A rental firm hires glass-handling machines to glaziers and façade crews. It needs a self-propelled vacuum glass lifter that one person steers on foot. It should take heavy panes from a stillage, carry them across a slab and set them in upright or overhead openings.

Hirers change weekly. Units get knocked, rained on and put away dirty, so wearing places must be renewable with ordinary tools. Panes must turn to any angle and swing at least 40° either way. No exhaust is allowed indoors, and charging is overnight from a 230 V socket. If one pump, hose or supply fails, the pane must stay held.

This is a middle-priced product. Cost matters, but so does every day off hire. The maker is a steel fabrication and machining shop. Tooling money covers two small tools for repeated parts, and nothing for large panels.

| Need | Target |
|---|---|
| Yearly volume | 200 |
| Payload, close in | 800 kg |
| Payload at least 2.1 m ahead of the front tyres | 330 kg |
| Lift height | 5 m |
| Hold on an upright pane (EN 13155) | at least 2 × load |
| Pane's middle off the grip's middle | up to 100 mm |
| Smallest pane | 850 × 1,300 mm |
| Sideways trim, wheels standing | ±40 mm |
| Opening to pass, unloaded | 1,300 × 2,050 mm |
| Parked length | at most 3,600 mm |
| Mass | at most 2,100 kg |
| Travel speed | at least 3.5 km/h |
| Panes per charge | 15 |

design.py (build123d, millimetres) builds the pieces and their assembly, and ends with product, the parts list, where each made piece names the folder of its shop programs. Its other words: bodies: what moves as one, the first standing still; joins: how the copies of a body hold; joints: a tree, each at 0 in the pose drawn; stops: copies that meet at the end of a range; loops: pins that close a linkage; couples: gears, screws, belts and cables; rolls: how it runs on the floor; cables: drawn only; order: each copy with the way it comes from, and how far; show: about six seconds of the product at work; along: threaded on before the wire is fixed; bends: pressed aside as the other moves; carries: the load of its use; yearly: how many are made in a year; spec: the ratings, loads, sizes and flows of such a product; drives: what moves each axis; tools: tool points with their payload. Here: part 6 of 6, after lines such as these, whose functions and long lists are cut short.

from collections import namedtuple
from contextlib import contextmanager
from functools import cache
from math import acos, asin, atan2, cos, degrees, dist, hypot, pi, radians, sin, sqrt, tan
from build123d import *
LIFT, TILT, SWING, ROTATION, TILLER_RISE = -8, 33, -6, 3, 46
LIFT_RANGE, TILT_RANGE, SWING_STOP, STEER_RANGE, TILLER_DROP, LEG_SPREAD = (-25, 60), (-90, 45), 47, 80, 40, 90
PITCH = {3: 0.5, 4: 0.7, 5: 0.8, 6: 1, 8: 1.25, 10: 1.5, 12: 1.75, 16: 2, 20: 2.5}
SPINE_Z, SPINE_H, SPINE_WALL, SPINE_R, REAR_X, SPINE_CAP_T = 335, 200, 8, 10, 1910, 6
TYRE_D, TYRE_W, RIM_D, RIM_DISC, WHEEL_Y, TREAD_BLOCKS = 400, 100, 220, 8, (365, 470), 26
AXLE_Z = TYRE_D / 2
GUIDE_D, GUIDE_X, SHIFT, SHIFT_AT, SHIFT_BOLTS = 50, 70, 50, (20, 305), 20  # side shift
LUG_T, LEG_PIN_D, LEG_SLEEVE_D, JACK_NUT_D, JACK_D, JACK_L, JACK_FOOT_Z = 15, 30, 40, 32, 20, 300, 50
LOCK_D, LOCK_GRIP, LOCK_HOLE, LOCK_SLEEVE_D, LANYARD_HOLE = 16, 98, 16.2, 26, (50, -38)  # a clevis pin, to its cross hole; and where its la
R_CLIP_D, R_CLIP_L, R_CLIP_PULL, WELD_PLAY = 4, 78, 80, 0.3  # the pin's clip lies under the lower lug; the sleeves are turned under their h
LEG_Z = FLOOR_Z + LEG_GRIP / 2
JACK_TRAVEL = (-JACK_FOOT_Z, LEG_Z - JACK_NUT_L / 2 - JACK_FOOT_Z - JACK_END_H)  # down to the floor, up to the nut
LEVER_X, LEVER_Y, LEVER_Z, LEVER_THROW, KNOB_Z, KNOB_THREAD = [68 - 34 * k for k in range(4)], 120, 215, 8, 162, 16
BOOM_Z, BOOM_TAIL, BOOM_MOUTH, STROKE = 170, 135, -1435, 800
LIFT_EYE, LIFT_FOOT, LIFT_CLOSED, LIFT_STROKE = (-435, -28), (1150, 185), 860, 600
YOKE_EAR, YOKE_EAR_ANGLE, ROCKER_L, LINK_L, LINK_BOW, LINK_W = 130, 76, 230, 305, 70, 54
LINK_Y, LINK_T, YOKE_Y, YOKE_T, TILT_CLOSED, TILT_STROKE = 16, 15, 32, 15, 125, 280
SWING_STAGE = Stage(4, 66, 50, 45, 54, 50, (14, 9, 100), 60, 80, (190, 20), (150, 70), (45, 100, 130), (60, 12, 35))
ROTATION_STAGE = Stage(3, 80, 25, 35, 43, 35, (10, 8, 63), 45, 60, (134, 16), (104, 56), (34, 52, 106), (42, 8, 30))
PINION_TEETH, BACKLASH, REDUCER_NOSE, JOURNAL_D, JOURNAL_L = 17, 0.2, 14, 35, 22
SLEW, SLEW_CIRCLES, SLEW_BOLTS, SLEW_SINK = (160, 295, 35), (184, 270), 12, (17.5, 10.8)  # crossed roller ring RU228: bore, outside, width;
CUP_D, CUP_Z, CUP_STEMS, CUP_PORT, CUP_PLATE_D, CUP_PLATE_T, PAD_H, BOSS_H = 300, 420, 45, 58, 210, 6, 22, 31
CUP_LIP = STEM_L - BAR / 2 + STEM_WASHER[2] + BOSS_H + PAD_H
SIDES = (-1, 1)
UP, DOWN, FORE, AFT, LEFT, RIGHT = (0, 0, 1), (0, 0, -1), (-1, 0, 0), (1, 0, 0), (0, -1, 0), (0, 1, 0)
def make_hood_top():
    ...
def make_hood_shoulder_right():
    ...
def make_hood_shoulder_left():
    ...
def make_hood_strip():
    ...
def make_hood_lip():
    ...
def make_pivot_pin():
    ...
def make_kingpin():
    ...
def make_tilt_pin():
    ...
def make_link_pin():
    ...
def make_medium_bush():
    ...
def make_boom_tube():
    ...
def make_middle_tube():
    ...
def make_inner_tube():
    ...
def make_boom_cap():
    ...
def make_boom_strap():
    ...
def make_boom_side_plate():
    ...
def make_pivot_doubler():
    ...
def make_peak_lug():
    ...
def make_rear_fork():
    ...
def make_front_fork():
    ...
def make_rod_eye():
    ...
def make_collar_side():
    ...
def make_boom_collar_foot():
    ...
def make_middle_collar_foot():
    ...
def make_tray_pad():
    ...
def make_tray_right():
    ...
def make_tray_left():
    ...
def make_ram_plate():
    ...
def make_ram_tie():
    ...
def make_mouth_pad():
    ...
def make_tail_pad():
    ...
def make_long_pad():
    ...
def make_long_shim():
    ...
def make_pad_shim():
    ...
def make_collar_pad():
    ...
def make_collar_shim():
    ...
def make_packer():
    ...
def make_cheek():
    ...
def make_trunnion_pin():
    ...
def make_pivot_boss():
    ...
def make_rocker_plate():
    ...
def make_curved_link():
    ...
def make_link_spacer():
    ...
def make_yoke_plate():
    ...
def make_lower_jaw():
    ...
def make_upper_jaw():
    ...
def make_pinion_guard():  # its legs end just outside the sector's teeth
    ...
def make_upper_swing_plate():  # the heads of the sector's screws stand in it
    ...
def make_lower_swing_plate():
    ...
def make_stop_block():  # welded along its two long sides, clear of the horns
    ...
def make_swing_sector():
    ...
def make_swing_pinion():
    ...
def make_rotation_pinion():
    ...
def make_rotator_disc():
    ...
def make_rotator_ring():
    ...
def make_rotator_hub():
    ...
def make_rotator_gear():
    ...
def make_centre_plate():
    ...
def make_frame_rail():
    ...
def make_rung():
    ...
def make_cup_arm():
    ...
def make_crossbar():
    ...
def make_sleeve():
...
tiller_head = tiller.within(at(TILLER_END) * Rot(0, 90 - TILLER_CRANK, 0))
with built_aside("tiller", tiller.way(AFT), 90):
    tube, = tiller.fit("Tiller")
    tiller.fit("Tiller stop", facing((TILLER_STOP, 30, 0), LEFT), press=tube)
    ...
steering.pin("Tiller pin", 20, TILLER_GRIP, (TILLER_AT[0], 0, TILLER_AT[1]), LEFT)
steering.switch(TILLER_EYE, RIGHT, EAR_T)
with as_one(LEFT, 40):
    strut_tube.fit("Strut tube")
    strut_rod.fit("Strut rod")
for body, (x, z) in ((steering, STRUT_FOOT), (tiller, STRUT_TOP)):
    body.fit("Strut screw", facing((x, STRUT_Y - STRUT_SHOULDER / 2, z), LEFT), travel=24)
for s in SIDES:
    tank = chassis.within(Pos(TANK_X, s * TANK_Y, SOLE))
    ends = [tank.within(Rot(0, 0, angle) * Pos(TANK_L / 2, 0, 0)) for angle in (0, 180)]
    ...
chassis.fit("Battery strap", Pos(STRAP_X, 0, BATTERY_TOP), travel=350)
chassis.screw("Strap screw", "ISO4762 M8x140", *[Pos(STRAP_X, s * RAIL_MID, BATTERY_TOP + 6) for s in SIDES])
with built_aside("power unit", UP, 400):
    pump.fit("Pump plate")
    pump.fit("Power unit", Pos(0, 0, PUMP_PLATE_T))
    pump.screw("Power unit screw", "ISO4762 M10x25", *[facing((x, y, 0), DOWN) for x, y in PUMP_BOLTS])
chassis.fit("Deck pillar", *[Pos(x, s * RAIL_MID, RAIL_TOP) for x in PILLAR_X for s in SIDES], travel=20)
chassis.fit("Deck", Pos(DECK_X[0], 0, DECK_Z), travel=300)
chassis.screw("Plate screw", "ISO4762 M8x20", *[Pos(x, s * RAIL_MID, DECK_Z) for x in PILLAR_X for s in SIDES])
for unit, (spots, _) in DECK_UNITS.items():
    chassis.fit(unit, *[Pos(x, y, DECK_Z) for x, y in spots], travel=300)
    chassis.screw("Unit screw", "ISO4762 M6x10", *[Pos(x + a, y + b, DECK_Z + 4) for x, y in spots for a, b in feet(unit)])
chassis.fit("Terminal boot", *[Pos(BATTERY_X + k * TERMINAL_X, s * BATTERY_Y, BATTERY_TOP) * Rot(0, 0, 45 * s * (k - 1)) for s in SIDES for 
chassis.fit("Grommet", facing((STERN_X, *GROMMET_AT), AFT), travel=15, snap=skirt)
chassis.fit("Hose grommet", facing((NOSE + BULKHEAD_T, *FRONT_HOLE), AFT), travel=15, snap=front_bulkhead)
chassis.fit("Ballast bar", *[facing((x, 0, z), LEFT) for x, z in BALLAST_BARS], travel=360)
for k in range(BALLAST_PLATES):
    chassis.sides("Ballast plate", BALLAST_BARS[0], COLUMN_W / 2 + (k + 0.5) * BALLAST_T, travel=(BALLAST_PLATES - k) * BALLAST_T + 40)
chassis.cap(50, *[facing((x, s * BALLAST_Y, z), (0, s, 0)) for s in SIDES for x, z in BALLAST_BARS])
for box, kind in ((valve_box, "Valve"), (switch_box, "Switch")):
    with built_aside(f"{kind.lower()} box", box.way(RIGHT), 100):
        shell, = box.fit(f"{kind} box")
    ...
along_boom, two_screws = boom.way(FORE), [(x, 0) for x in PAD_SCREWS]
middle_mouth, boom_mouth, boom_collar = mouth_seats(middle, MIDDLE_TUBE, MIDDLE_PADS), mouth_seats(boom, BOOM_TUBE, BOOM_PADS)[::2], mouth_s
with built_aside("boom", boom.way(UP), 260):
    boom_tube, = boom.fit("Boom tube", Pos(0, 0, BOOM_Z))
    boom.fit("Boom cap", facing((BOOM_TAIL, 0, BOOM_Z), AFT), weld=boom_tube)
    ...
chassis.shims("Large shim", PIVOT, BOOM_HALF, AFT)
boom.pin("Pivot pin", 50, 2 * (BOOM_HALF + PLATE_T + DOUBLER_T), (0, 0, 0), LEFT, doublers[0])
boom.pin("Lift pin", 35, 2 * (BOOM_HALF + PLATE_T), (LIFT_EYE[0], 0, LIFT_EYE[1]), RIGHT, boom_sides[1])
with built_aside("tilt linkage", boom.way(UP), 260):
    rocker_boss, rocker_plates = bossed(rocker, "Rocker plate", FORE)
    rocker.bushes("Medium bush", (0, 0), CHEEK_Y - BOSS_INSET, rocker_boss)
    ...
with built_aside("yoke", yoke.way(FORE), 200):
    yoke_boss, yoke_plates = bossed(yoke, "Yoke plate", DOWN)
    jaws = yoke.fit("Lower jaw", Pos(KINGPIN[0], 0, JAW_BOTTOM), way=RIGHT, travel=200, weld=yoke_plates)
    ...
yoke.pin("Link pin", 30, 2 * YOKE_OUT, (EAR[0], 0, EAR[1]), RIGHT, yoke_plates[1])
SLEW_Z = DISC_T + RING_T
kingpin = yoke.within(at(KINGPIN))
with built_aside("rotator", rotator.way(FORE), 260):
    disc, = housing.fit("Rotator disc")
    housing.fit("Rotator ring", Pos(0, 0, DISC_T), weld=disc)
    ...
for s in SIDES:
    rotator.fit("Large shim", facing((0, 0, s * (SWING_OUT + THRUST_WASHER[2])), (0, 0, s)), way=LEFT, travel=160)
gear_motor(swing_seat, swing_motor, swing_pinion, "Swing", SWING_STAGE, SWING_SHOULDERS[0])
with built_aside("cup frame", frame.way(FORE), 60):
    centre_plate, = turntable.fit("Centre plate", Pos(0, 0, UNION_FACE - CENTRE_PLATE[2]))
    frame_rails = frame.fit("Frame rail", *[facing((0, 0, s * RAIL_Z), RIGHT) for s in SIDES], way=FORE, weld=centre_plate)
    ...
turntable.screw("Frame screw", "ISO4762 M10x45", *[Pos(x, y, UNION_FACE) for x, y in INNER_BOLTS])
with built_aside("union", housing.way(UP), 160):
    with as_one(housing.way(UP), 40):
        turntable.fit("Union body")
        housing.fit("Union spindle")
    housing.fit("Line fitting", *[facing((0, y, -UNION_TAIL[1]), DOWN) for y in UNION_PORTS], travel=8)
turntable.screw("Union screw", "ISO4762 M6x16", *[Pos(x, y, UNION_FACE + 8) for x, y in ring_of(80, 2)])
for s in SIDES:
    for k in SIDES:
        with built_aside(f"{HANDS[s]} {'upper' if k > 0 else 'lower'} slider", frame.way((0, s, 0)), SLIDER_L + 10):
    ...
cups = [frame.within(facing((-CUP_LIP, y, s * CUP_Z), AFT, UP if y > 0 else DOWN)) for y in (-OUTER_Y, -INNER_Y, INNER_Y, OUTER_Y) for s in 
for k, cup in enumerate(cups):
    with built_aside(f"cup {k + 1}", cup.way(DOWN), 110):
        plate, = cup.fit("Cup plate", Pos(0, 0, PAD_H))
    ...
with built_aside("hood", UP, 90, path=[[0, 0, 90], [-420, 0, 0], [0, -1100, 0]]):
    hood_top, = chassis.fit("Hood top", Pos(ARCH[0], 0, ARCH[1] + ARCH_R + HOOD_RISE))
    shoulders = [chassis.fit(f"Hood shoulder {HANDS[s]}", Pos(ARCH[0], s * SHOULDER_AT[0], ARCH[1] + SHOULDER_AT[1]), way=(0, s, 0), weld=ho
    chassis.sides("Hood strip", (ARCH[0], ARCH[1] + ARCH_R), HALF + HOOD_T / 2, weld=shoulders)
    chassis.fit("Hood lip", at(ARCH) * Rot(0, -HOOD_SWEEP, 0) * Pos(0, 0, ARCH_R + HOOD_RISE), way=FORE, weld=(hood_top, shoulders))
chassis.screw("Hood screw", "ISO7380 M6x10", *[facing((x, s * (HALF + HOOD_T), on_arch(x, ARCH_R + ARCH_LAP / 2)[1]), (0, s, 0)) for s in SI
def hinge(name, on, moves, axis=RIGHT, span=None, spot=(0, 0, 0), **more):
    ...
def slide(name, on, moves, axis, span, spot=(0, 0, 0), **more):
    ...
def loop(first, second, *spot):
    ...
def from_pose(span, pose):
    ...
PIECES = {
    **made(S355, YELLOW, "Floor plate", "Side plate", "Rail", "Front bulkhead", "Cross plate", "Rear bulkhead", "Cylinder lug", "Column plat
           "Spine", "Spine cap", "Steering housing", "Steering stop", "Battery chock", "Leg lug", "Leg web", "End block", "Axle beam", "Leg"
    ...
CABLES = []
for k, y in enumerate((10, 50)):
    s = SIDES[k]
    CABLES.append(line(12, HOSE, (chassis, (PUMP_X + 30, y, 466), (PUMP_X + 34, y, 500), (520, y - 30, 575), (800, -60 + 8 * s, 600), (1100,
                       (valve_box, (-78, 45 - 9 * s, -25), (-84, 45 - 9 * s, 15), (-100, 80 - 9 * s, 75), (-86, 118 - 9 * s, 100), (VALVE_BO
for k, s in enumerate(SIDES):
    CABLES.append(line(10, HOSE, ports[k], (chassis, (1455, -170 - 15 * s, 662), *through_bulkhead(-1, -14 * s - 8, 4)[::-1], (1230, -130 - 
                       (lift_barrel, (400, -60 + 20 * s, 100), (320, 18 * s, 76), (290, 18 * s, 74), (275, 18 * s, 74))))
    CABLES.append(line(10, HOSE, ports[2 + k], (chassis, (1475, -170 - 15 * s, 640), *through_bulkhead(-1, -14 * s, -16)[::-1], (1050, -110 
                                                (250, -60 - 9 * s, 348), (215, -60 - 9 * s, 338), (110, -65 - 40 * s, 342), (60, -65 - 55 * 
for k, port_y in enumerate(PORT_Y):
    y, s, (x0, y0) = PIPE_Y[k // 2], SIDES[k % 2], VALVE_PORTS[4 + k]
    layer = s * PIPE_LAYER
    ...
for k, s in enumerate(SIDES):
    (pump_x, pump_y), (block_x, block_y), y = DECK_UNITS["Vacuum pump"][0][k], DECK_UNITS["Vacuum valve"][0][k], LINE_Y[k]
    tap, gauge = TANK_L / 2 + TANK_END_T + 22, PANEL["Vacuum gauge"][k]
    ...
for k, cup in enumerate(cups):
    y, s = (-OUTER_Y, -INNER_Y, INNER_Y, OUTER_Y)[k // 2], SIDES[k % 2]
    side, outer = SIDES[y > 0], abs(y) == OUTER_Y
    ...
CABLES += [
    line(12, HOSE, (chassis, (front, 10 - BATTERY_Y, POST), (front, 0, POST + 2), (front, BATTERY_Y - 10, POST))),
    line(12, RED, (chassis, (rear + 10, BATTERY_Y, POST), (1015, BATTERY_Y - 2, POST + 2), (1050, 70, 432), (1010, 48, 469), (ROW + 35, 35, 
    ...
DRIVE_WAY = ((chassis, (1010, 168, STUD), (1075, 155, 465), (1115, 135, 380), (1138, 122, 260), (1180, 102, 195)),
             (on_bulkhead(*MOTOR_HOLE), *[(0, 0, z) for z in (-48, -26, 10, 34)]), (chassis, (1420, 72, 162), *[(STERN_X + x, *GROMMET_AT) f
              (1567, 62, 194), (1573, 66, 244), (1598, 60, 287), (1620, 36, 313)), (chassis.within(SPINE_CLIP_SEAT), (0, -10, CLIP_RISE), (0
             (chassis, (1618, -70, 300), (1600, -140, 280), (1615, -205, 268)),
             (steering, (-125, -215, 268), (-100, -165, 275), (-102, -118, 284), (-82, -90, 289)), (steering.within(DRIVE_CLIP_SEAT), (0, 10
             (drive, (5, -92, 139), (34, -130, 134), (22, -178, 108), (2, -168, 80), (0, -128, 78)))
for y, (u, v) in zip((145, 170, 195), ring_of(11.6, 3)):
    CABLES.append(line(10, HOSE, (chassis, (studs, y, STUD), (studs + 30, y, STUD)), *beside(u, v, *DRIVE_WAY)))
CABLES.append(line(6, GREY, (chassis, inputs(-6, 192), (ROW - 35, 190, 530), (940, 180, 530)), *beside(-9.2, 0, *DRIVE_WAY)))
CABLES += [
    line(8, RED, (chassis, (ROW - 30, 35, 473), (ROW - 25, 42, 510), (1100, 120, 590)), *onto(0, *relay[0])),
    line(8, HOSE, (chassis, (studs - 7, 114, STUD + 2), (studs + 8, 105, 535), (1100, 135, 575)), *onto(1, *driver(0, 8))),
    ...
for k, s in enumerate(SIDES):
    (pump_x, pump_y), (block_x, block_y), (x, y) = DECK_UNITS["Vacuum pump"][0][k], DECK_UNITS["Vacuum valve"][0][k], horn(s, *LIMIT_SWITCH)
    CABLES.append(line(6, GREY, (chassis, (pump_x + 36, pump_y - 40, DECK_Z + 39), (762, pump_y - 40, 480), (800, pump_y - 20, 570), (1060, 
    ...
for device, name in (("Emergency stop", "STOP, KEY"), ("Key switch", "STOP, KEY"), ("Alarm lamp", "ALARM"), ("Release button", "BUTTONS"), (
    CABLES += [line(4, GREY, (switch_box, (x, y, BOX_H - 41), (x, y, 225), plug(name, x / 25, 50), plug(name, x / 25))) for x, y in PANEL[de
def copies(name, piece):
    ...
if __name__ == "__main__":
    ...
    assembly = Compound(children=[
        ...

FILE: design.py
        PLACES["Key switch"][0] * make_key_switch(),  # Key switch-1
        PLACES["Alarm lamp"][0] * make_alarm_lamp(),  # Alarm lamp-1
        *copies("Release button", make_release_button()),  # Release button
        PLACES["Grip button"][0] * make_grip_button(),  # Grip button-1
        *copies("Jog selector", make_jog_selector()),  # Jog selector
        *copies("Vacuum gauge", make_vacuum_gauge()),  # Vacuum gauge
        PLACES["Boom tube"][0] * make_boom_tube(),  # Boom tube-1
        PLACES["Boom cap"][0] * make_boom_cap(),  # Boom cap-1
        *copies("Boom side plate", make_boom_side_plate()),  # Boom side plate
        *copies("Pivot doubler", make_pivot_doubler()),  # Pivot doubler
        *copies("Doubler screw", make_screw(SCREWS["Doubler screw"])),  # Doubler screw
        *copies("Peak lug", make_peak_lug()),  # Peak lug
        PLACES["Boom strap"][0] * make_boom_strap(),  # Boom strap-1
        PLACES["Rear fork"][0] * make_rear_fork(),  # Rear fork-1
        *copies("Collar side", make_collar_side()),  # Collar side
        PLACES["Boom collar foot"][0] * make_boom_collar_foot(),  # Boom collar foot-1
        *copies("Tray pad", make_tray_pad()),  # Tray pad
        PLACES["Middle tube"][0] * make_middle_tube(),  # Middle tube-1
        PLACES["Ram plate"][0] * make_ram_plate(),  # Ram plate-1
        PLACES["Middle collar foot"][0] * make_middle_collar_foot(),  # Middle collar foot-1
        PLACES["Long shim"][0] * make_long_shim(),  # Long shim-1
        PLACES["Long pad"][0] * make_long_pad(),  # Long pad-1
        *copies("Tail pad screw", make_screw(SCREWS["Tail pad screw"])),  # Tail pad screw
        *copies("Pad shim", make_pad_shim()),  # Pad shim
        *copies("Tail pad", make_tail_pad()),  # Tail pad
        PLACES["Inner tube"][0] * make_inner_tube(),  # Inner tube-1
        *copies("Packer", make_packer()),  # Packer
        PLACES["Front fork"][0] * make_front_fork(),  # Front fork-1
        *copies("Cheek", make_cheek()),  # Cheek
        *copies("Mouth pad", make_mouth_pad()),  # Mouth pad
        *copies("Pad insert", make_pad_insert()),  # Pad insert
        *copies("Mouth pad screw", make_screw(SCREWS["Mouth pad screw"])),  # Mouth pad screw
        *copies("Collar screw", make_screw(SCREWS["Collar screw"])),  # Collar screw
        *copies("Collar pad", make_collar_pad()),  # Collar pad
        *copies("Collar shim", make_collar_shim()),  # Collar shim
        *copies("Telescope barrel", make_telescope_barrel()),  # Telescope barrel
        *copies("Telescope rod", make_telescope_rod()),  # Telescope rod
        *copies("Rod stud", make_screw(SCREWS["Rod stud"])),  # Rod stud
        *copies("Rod eye", make_rod_eye()),  # Rod eye
        *copies("Ram screw", make_screw(SCREWS["Ram screw"])),  # Ram screw
        *copies("Tilt pin", make_tilt_pin()),  # Tilt pin
        PLACES["Ram tie"][0] * make_ram_tie(),  # Ram tie-1
        PLACES["Sequence valve"][0] * make_sequence_valve(),  # Sequence valve-1
        *copies("Sequence screw", make_screw(SCREWS["Sequence screw"])),  # Sequence screw
        PLACES["Tray left"][0] * make_tray_left(),  # Tray left-1
        PLACES["Tray right"][0] * make_tray_right(),  # Tray right-1
        *copies("Pipe clamp", make_pipe_clamp()),  # Pipe clamp
        *copies("Line fitting", make_tank_fitting()),  # Line fitting
        PLACES["Chain foot"][0] * make_chain_foot(),  # Chain foot-1
        PLACES["Chain run"][0] * make_chain_run(),  # Chain run-1
        *copies("Chain screw", make_screw(SCREWS["Chain screw"])),  # Chain screw
        *copies("Large shim", make_large_shim()),  # Large shim
        PLACES["Pivot pin"][0] * make_pivot_pin(),  # Pivot pin-1
        *copies("Pivot boss", make_pivot_boss()),  # Pivot boss
        *copies("Rocker plate", make_rocker_plate()),  # Rocker plate
        *copies("Medium bush", make_medium_bush()),  # Medium bush
        PLACES["Link spacer"][0] * make_link_spacer(),  # Link spacer-1
        *copies("Curved link", make_curved_link()),  # Curved link
        *copies("Link bush", make_link_bush()),  # Link bush
        PLACES["Tilt barrel"][0] * make_tilt_barrel(),  # Tilt barrel-1
        PLACES["Tilt rod"][0] * make_tilt_rod(),  # Tilt rod-1
        *copies("Link pin", make_link_pin()),  # Link pin
        *copies("Trunnion pin", make_trunnion_pin()),  # Trunnion pin
        *copies("Medium shim", make_medium_shim()),  # Medium shim
        *copies("Yoke plate", make_yoke_plate()),  # Yoke plate
        PLACES["Lower jaw"][0] * make_lower_jaw(),  # Lower jaw-1
        PLACES["Upper jaw"][0] * make_upper_jaw(),  # Upper jaw-1
        PLACES["Pinion guard"][0] * make_pinion_guard(),  # Pinion guard-1
        PLACES["Rotator disc"][0] * make_rotator_disc(),  # Rotator disc-1
        PLACES["Rotator ring"][0] * make_rotator_ring(),  # Rotator ring-1
        PLACES["Lower swing plate"][0] * make_lower_swing_plate(),  # Lower swing plate-1
        PLACES["Upper swing plate"][0] * make_upper_swing_plate(),  # Upper swing plate-1
        *copies("Stop block", make_stop_block()),  # Stop block
        *copies("Kingpin bush", make_kingpin_bush()),  # Kingpin bush
        *copies("Thrust washer", make_thrust_washer()),  # Thrust washer
        PLACES["Swing sector"][0] * make_swing_sector(),  # Swing sector-1
        *copies("Sector dowel", make_sector_dowel()),  # Sector dowel
        *copies("Sector screw", make_screw(SCREWS["Sector screw"])),  # Sector screw
        PLACES["Slewing outer ring"][0] * make_slewing_outer_ring(),  # Slewing outer ring-1
        PLACES["Slewing inner ring"][0] * make_slewing_inner_ring(),  # Slewing inner ring-1
        PLACES["Rotator hub"][0] * make_rotator_hub(),  # Rotator hub-1
        PLACES["Rotator gear"][0] * make_rotator_gear(),  # Rotator gear-1
        *copies("Gear screw", make_screw(SCREWS["Gear screw"])),  # Gear screw
        *copies("Ring screw", make_screw(SCREWS["Ring screw"])),  # Ring screw
        PLACES["Rotation pinion"][0] * make_rotation_pinion(),  # Rotation pinion-1
        PLACES["Rotation key"][0] * make_rotation_key(),  # Rotation key-1
        PLACES["Rotation reducer"][0] * reducer(ROTATION_STAGE),  # Rotation reducer-1
        PLACES["Rotation worm box"][0] * worm_box(ROTATION_STAGE),  # Rotation worm box-1
        PLACES["Rotation motor"][0] * head_motor(),  # Rotation motor-1
        PLACES["Rotation shaft"][0] * reducer_shaft(ROTATION_STAGE),  # Rotation shaft-1
        *copies("Rotation drive screw", make_screw(SCREWS["Rotation drive screw"])),  # Rotation drive screw
        PLACES["Kingpin"][0] * make_kingpin(),  # Kingpin-1
        PLACES["Swing pinion"][0] * make_swing_pinion(),  # Swing pinion-1
        PLACES["Swing key"][0] * make_swing_key(),  # Swing key-1
        PLACES["Swing reducer"][0] * reducer(SWING_STAGE),  # Swing reducer-1
        PLACES["Swing worm box"][0] * worm_box(SWING_STAGE),  # Swing worm box-1
        PLACES["Swing motor"][0] * head_motor(),  # Swing motor-1
        PLACES["Swing shaft"][0] * reducer_shaft(SWING_STAGE),  # Swing shaft-1
        *copies("Swing drive screw", make_screw(SCREWS["Swing drive screw"])),  # Swing drive screw
        PLACES["Junction box"][0] * make_junction_box(),  # Junction box-1
        *copies("Junction screw", make_screw(SCREWS["Junction screw"])),  # Junction screw
        PLACES["Centre plate"][0] * make_centre_plate(),  # Centre plate-1
        *copies("Frame rail", make_frame_rail()),  # Frame rail
        *copies("Rung", make_rung()),  # Rung
        *copies("Cup arm", make_cup_arm()),  # Cup arm
        *copies("Frame screw", make_screw(SCREWS["Frame screw"])),  # Frame screw
        PLACES["Union body"][0] * make_union_body(),  # Union body-1
        PLACES["Union spindle"][0] * make_union_spindle(),  # Union spindle-1
        *copies("Union screw", make_screw(SCREWS["Union screw"])),  # Union screw
        *copies("Sleeve", make_sleeve()),  # Sleeve
        *copies("Slider", make_slider()),  # Slider
        *copies("Sleeve shim", make_sleeve_shim()),  # Sleeve shim
        *copies("Slider shim", make_slider_shim()),  # Slider shim
        *copies("Crossbar", make_crossbar()),  # Crossbar
        *copies("Rail bolt", make_rail_bolt()),  # Rail bolt
        *copies("Lock nut", make_lock_nut()),  # Lock nut
        *copies("Sleeve bolt", make_sleeve_bolt()),  # Sleeve bolt
        *copies("Cup plate", make_cup_plate()),  # Cup plate
        *copies("Cup pad", make_cup_pad()),  # Cup pad
        *copies("Cup valve", make_cup_valve()),  # Cup valve
        *copies("Stem washer", make_stem_washer()),  # Stem washer
        *copies("Cup spring", make_cup_spring()),  # Cup spring
        *copies("Cup stem", make_cup_stem()),  # Cup stem
        *copies("Cup cover", make_cup_cover()),  # Cup cover
        *copies("Tube plug", make_tube_plug()),  # Tube plug
        PLACES["Hood top"][0] * make_hood_top(),  # Hood top-1
        PLACES["Hood shoulder left"][0] * make_hood_shoulder_left(),  # Hood shoulder left-1
        PLACES["Hood shoulder right"][0] * make_hood_shoulder_right(),  # Hood shoulder right-1
        *copies("Hood strip", make_hood_strip()),  # Hood strip
        PLACES["Hood lip"][0] * make_hood_lip(),  # Hood lip-1
        *copies("Hood screw", make_screw(SCREWS["Hood screw"])),  # Hood screw
    ])

product = {
    "name": "Self-propelled vacuum glazing robot, 800 kg",
    "yearly": 200,
    "pieces": PIECES,
    "bodies": BODIES,
    "joins": JOINS,

    "joints": [
        slide("side shift", chassis, axle, RIGHT, (-SHIFT, SHIFT), (GUIDE_X, 0, AXLE_Z)),
        *[hinge(wheels[s].name, axle, wheels[s], (0, 0, s), spot=(0, 0, sum(WHEEL_Y) / 2)) for s in SIDES],
        hinge("steer", chassis, steering, UP, (-STEER_RANGE, STEER_RANGE), (0, 0, SPINE_Z + SPINE_H / 2), holds_by="hand"),
        hinge("travel", steering, drive_wheel),
        hinge("tiller", steering, tiller, span=(0, TILLER_DROP), holds_by=["Strut tube-1", "Strut rod-1"]),
        hinge("strut foot", steering, strut_rod, span=(-15, 15)),
        slide("strut", strut_rod, strut_tube, AFT, (0, round(STRUT_OPEN - STRUT_SHUT, 2))),
        hinge("lift", chassis, boom, span=from_pose(LIFT_RANGE, LIFT)),
        hinge("lift foot", chassis, lift_barrel, span=(-2, 8)),
        slide("lift stroke", lift_barrel, lift_rod, AFT, from_pose((LIFT_CLOSED, LIFT_CLOSED + LIFT_STROKE), LIFT_LENGTH)),
        slide("telescope 1", boom, middle, FORE, (0, STROKE), (BOOM_MOUTH / 2, 0, BOOM_Z)),
        slide("telescope 2", middle, inner, FORE, (0, STROKE), (BOOM_MOUTH / 2, 0, BOOM_Z)),
        hinge("tilt", inner, yoke, span=from_pose(TILT_RANGE, TILT)),
        hinge("rocker", inner, rocker, span=(-68, 10)),
        hinge("link", rocker, link, span=(-90, 90), spot=(LINK_L, 0, 0)),
        hinge("trunnion", inner, tilt_barrel, span=(-12, 12)),
        slide("tilt stroke", tilt_barrel, tilt_rod, AFT, from_pose((TILT_CLOSED, TILT_CLOSED + TILT_STROKE), TILT_LENGTH)),
        hinge("swing", yoke, rotator, UP, from_pose((-SWING_STOP, SWING_STOP), SWING)),
        hinge("swing pinion", yoke, swing_pinion, UP),
        hinge("rotation", rotator, turntable, UP, spot=(0, 0, SLEW_Z + SLEW[2] / 2)),
        hinge("rotation pinion", rotator, rotation_pinion, DOWN),
        *[slide(locks[s].name, chassis, locks[s], UP, (0, LOCK_GRIP + 20), comes_out=True, holds_by="hand", after={lock_clips[s].name: R_CLIP_PULL}) for s in SIDES],
        *[slide(lock_clips[s].name, locks[s], lock_clips[s], FORE, (0, R_CLIP_PULL), comes_out=True, holds_by=[f"Lock clip-{k}", f"Lock pin-{k}"]) for k, s in enumerate(SIDES, 1)],
        *[hinge(legs[s].name, chassis, legs[s], (0, 0, s), (0, LEG_SPREAD), holds_by=[f"Lock pin-{k}", f"Leg-{k}"],
                after={lock_clips[s].name: R_CLIP_PULL, locks[s].name: LOCK_GRIP + 20}) for k, s in enumerate(SIDES, 1)],
        *[{**hinge(jacks[s].name, legs[s], jacks[s], UP, [360 * end / PITCH[JACK_D] for end in JACK_TRAVEL], (0, 0, LEG_Z - JACK_FOOT_Z)), "type": "screw", "pitch": PITCH[JACK_D]} for s in SIDES],  # on hollow ground it goes on, until its knob meets the nut
        *[hinge(lever.name, chassis, lever, AFT, (-LEVER_THROW, LEVER_THROW), holds_by="hand") for lever in levers],  # the spools' own springs centre them
    ],
    "stops": [
        *[{"joint": "steer", "at": s * STEER_RANGE, "between": [f"Stop screw-{k}", "Steering stop-1"]} for s, k in ((1, 1), (-1, 2))],
        *[{"joint": "side shift", "at": s * SHIFT, "between": ["Shift rod-1", "Shift barrel-1"]} for s in SIDES],
        *[{"joint": f"telescope {k}", "at": end, "between": [f"Telescope rod-{k}", f"Telescope barrel-{k}"]} for k in (1, 2) for end in (0, STROKE)],
        *[{"joint": "tiller", "at": end, "between": ["Tiller stop-1", "Tiller ear-1"]} for end in (0, TILLER_DROP)],
        *[{"joint": "swing", "at": s * SWING_STOP - SWING, "between": ["Stop block-2", "Upper jaw-1"]} for s in SIDES],
        *[{"joint": legs[s].name, "at": LEG_SPREAD, "between": [f"Leg-{k}", f"Leg stop-{k}"]} for k, s in enumerate(SIDES, 1)],
        *[{"joint": jacks[s].name, "at": 360 * JACK_TRAVEL[1] / PITCH[JACK_D], "between": [f"Jack foot-{k}", f"Jack nut-{k}"]} for k, s in enumerate(SIDES, 1)],
    ],
    "bends": [[f"Lock clip-{k}", f"Lock pin-{k}"] for k in (1, 2)],
    "loops": [loop(lift_rod, boom, 0, 0, 0), loop(link, yoke, 0, 0, 0), loop(tilt_rod, rocker, 0, 0, 0), loop(strut_tube, tiller, 0, 0, 0)],
    "couples": [
        {"follows": "swing pinion", "drive": "swing", "ratio": -SWING_STAGE.teeth / PINION_TEETH, "between": ["Swing pinion-1", "Swing sector-1"]},
        {"follows": "rotation pinion", "drive": "rotation", "ratio": -ROTATION_STAGE.teeth / PINION_TEETH, "between": ["Rotation pinion-1", "Rotator gear-1"]},
    ],
    "rolls": {"along": list(FORE), "wheels": [["left wheels", "Front tyre-1", "Front tyre-2"], ["right wheels", "Front tyre-3", "Front tyre-4"], ["travel", "Drive tyre-1"]], "driven_by": "travel"},
    # Cylinders are rated at 190 bar and relieved at 210; the drivers limit the gear motors to 1.25 times their rating.
    # Only the wheel has a brake; the cylinders are held by their valves, the head by its worms
    # Lift is rated at -8 degrees, and gives 36 to 52 kN m over its range. Tilt gives 8.5 to 13.6 kN m from -66 to 44 degrees, and 5.9 at -90, where 800 kg asks 5.0
    # Switches end the swing at 45 degrees; the blocks meet the jaws at 47, with two teeth of the sector to spare.
    "drives": [
        {"joint": "travel", "by": ["Drive motor-1", "Drive rim-1"], "rated": 180, "peak": 540, "speed": 424, "brake": True},
        {"joint": "side shift", "by": ["Shift barrel-1", "Shift rod-1"], "rated": 14500, "peak": 16000, "speed": 10, "brake": True},
        {"joint": "lift", "by": ["Lift barrel-1", "Lift rod-1"], "rated": 50900, "peak": 56200, "speed": 2.1, "brake": True},
        *[{"joint": f"telescope {k}", "by": [f"Telescope barrel-{k}", f"Telescope rod-{k}"], "rated": 37300, "peak": 41200, "speed": 45, "brake": True} for k in (1, 2)],
        {"joint": "tilt", "by": ["Tilt barrel-1", "Tilt rod-1"], "rated": 8500, "peak": 9400, "speed": 5, "brake": True},
        {"joint": "swing", "by": ["Swing motor-1", "Swing shaft-1"], "rated": 2950, "peak": 3690, "speed": 2, "brake": True},
        {"joint": "rotation", "by": ["Rotation motor-1", "Rotation shaft-1"], "rated": 920, "peak": 1150, "speed": 6.5, "brake": True},
    ],
    # 800 kg with the boom in; level and right out it is 330 kg, where the machine tips at 435 kg
    # At -65 kPa eight cups hold 16.9 kN in shear, and either circuit alone 8.5 kN; over people, a pane of more than 400 kg also takes a strap.
    "tools": [{"on": "Centre plate-1", "at": frame.point(-CUP_LIP, 0, 0), "payload_kg": 800}],
    "carries": [{"on": [f"Cup plate-{k + 1}" for k in range(len(cups))], "newtons": 7850}],
    # 24 V, 200 A: two 12 V 150 Ah batteries in series, main fuse, isolator in the minus lead, 35 mm2 leads; charged with 15 A from the fused 230 V inlet, whose earth goes to the chassis.
    #   Right contactor, traction controller (250 A): drive motor (80 A, 240 A for seconds) by three 10 mm leads of 16 mm2; its spring brake and speed sensor by a 6 mm cable.
    #   Left contactor: pump motor (130 A), returning to the controller's minus stud.
    #   Controller inputs, by 4 to 6 mm cables: tiller head, tiller switch, spool switches of the valve bank, pressure switch of the lift cylinder, home switch of the middle stage.
    #   Controller outputs, by 5 mm cables: both contactor coils, the proportional valve. With the tiller upright or right down it stops the wheel and drops the brake.
    #   Overload is 125 bar with the telescope home (885 kg at -25 degrees), otherwise 97 bar (350 kg level and right out; nowhere over 0.81 of the tipping load). An open lead counts as overload.
    #   On overload the pump runs only to draw the telescope in and, once that is home, to lower. The knob on the lift cylinder lowers without any power.
    # 24 V, 60 A: branch fuse, 8 mm plus and minus leads to the switch box.
    #   Head relay with its 40 A fuse, two reversing drivers (20 A): swing and rotation motors (13 A each, 16 A at the limit); the worms hold.
    #   One 12 mm cable (4 x 2.5 and 4 x 0.5 mm2) through chain and coil to the junction box carries both motors and the swing's two limit switches; each switch opens its own direction.
    #   Relay board, with a fuse for each of its four branches:
    #     two vacuum circuits (5 A each): pump (2.5 A), run between -65 and -75 kPa by its vacuum switch;
    #     control (3 A): key switch and stop button, in series, enable the controller, both contactors, the head relay, the jog selectors and the release; the vacuum stays on;
    #     alarm (2 A, and a 9 V cell): while the key is on it sounds if either circuit loses its vacuum, its fuse or the supply.
    #   The release takes both hands, on two guarded buttons 224 mm apart, and holds until the grip button is pressed; without current the valves hold the pane.
    "cables": CABLES,
    "order": ORDER[0],
    "show": [
        {"move": {"travel": -180, "tilt": -25, "swing": -SWING, "tiller": 20}, "seconds": 1.5},
        {"move": {"lift": 45, "tilt": -70, "tiller": 0}, "seconds": 1.5},
        {"move": {"telescope 1": STROKE, "telescope 2": STROKE, "rotation": 90}, "seconds": 2},
        {"move": {"swing": 30, "side shift": SHIFT}, "seconds": 1},
        {"move": {"telescope 1": 0, "telescope 2": 0, "rotation": 0, "swing": 0, "side shift": 0, "lift": 0, "tilt": 0, "travel": 0}, "seconds": 2},
    ],
    "spec": {"grams": 1650000, "volts": 24, "watts": 3700,
             "flows": [{"of": "air", "in": cups[0].point(0, CUP_PORT, PAD_H + 2), "out": cups[0].point(0, CUP_PORT, PAD_H + BOSS_H + 88), "bore": 4}]},
}
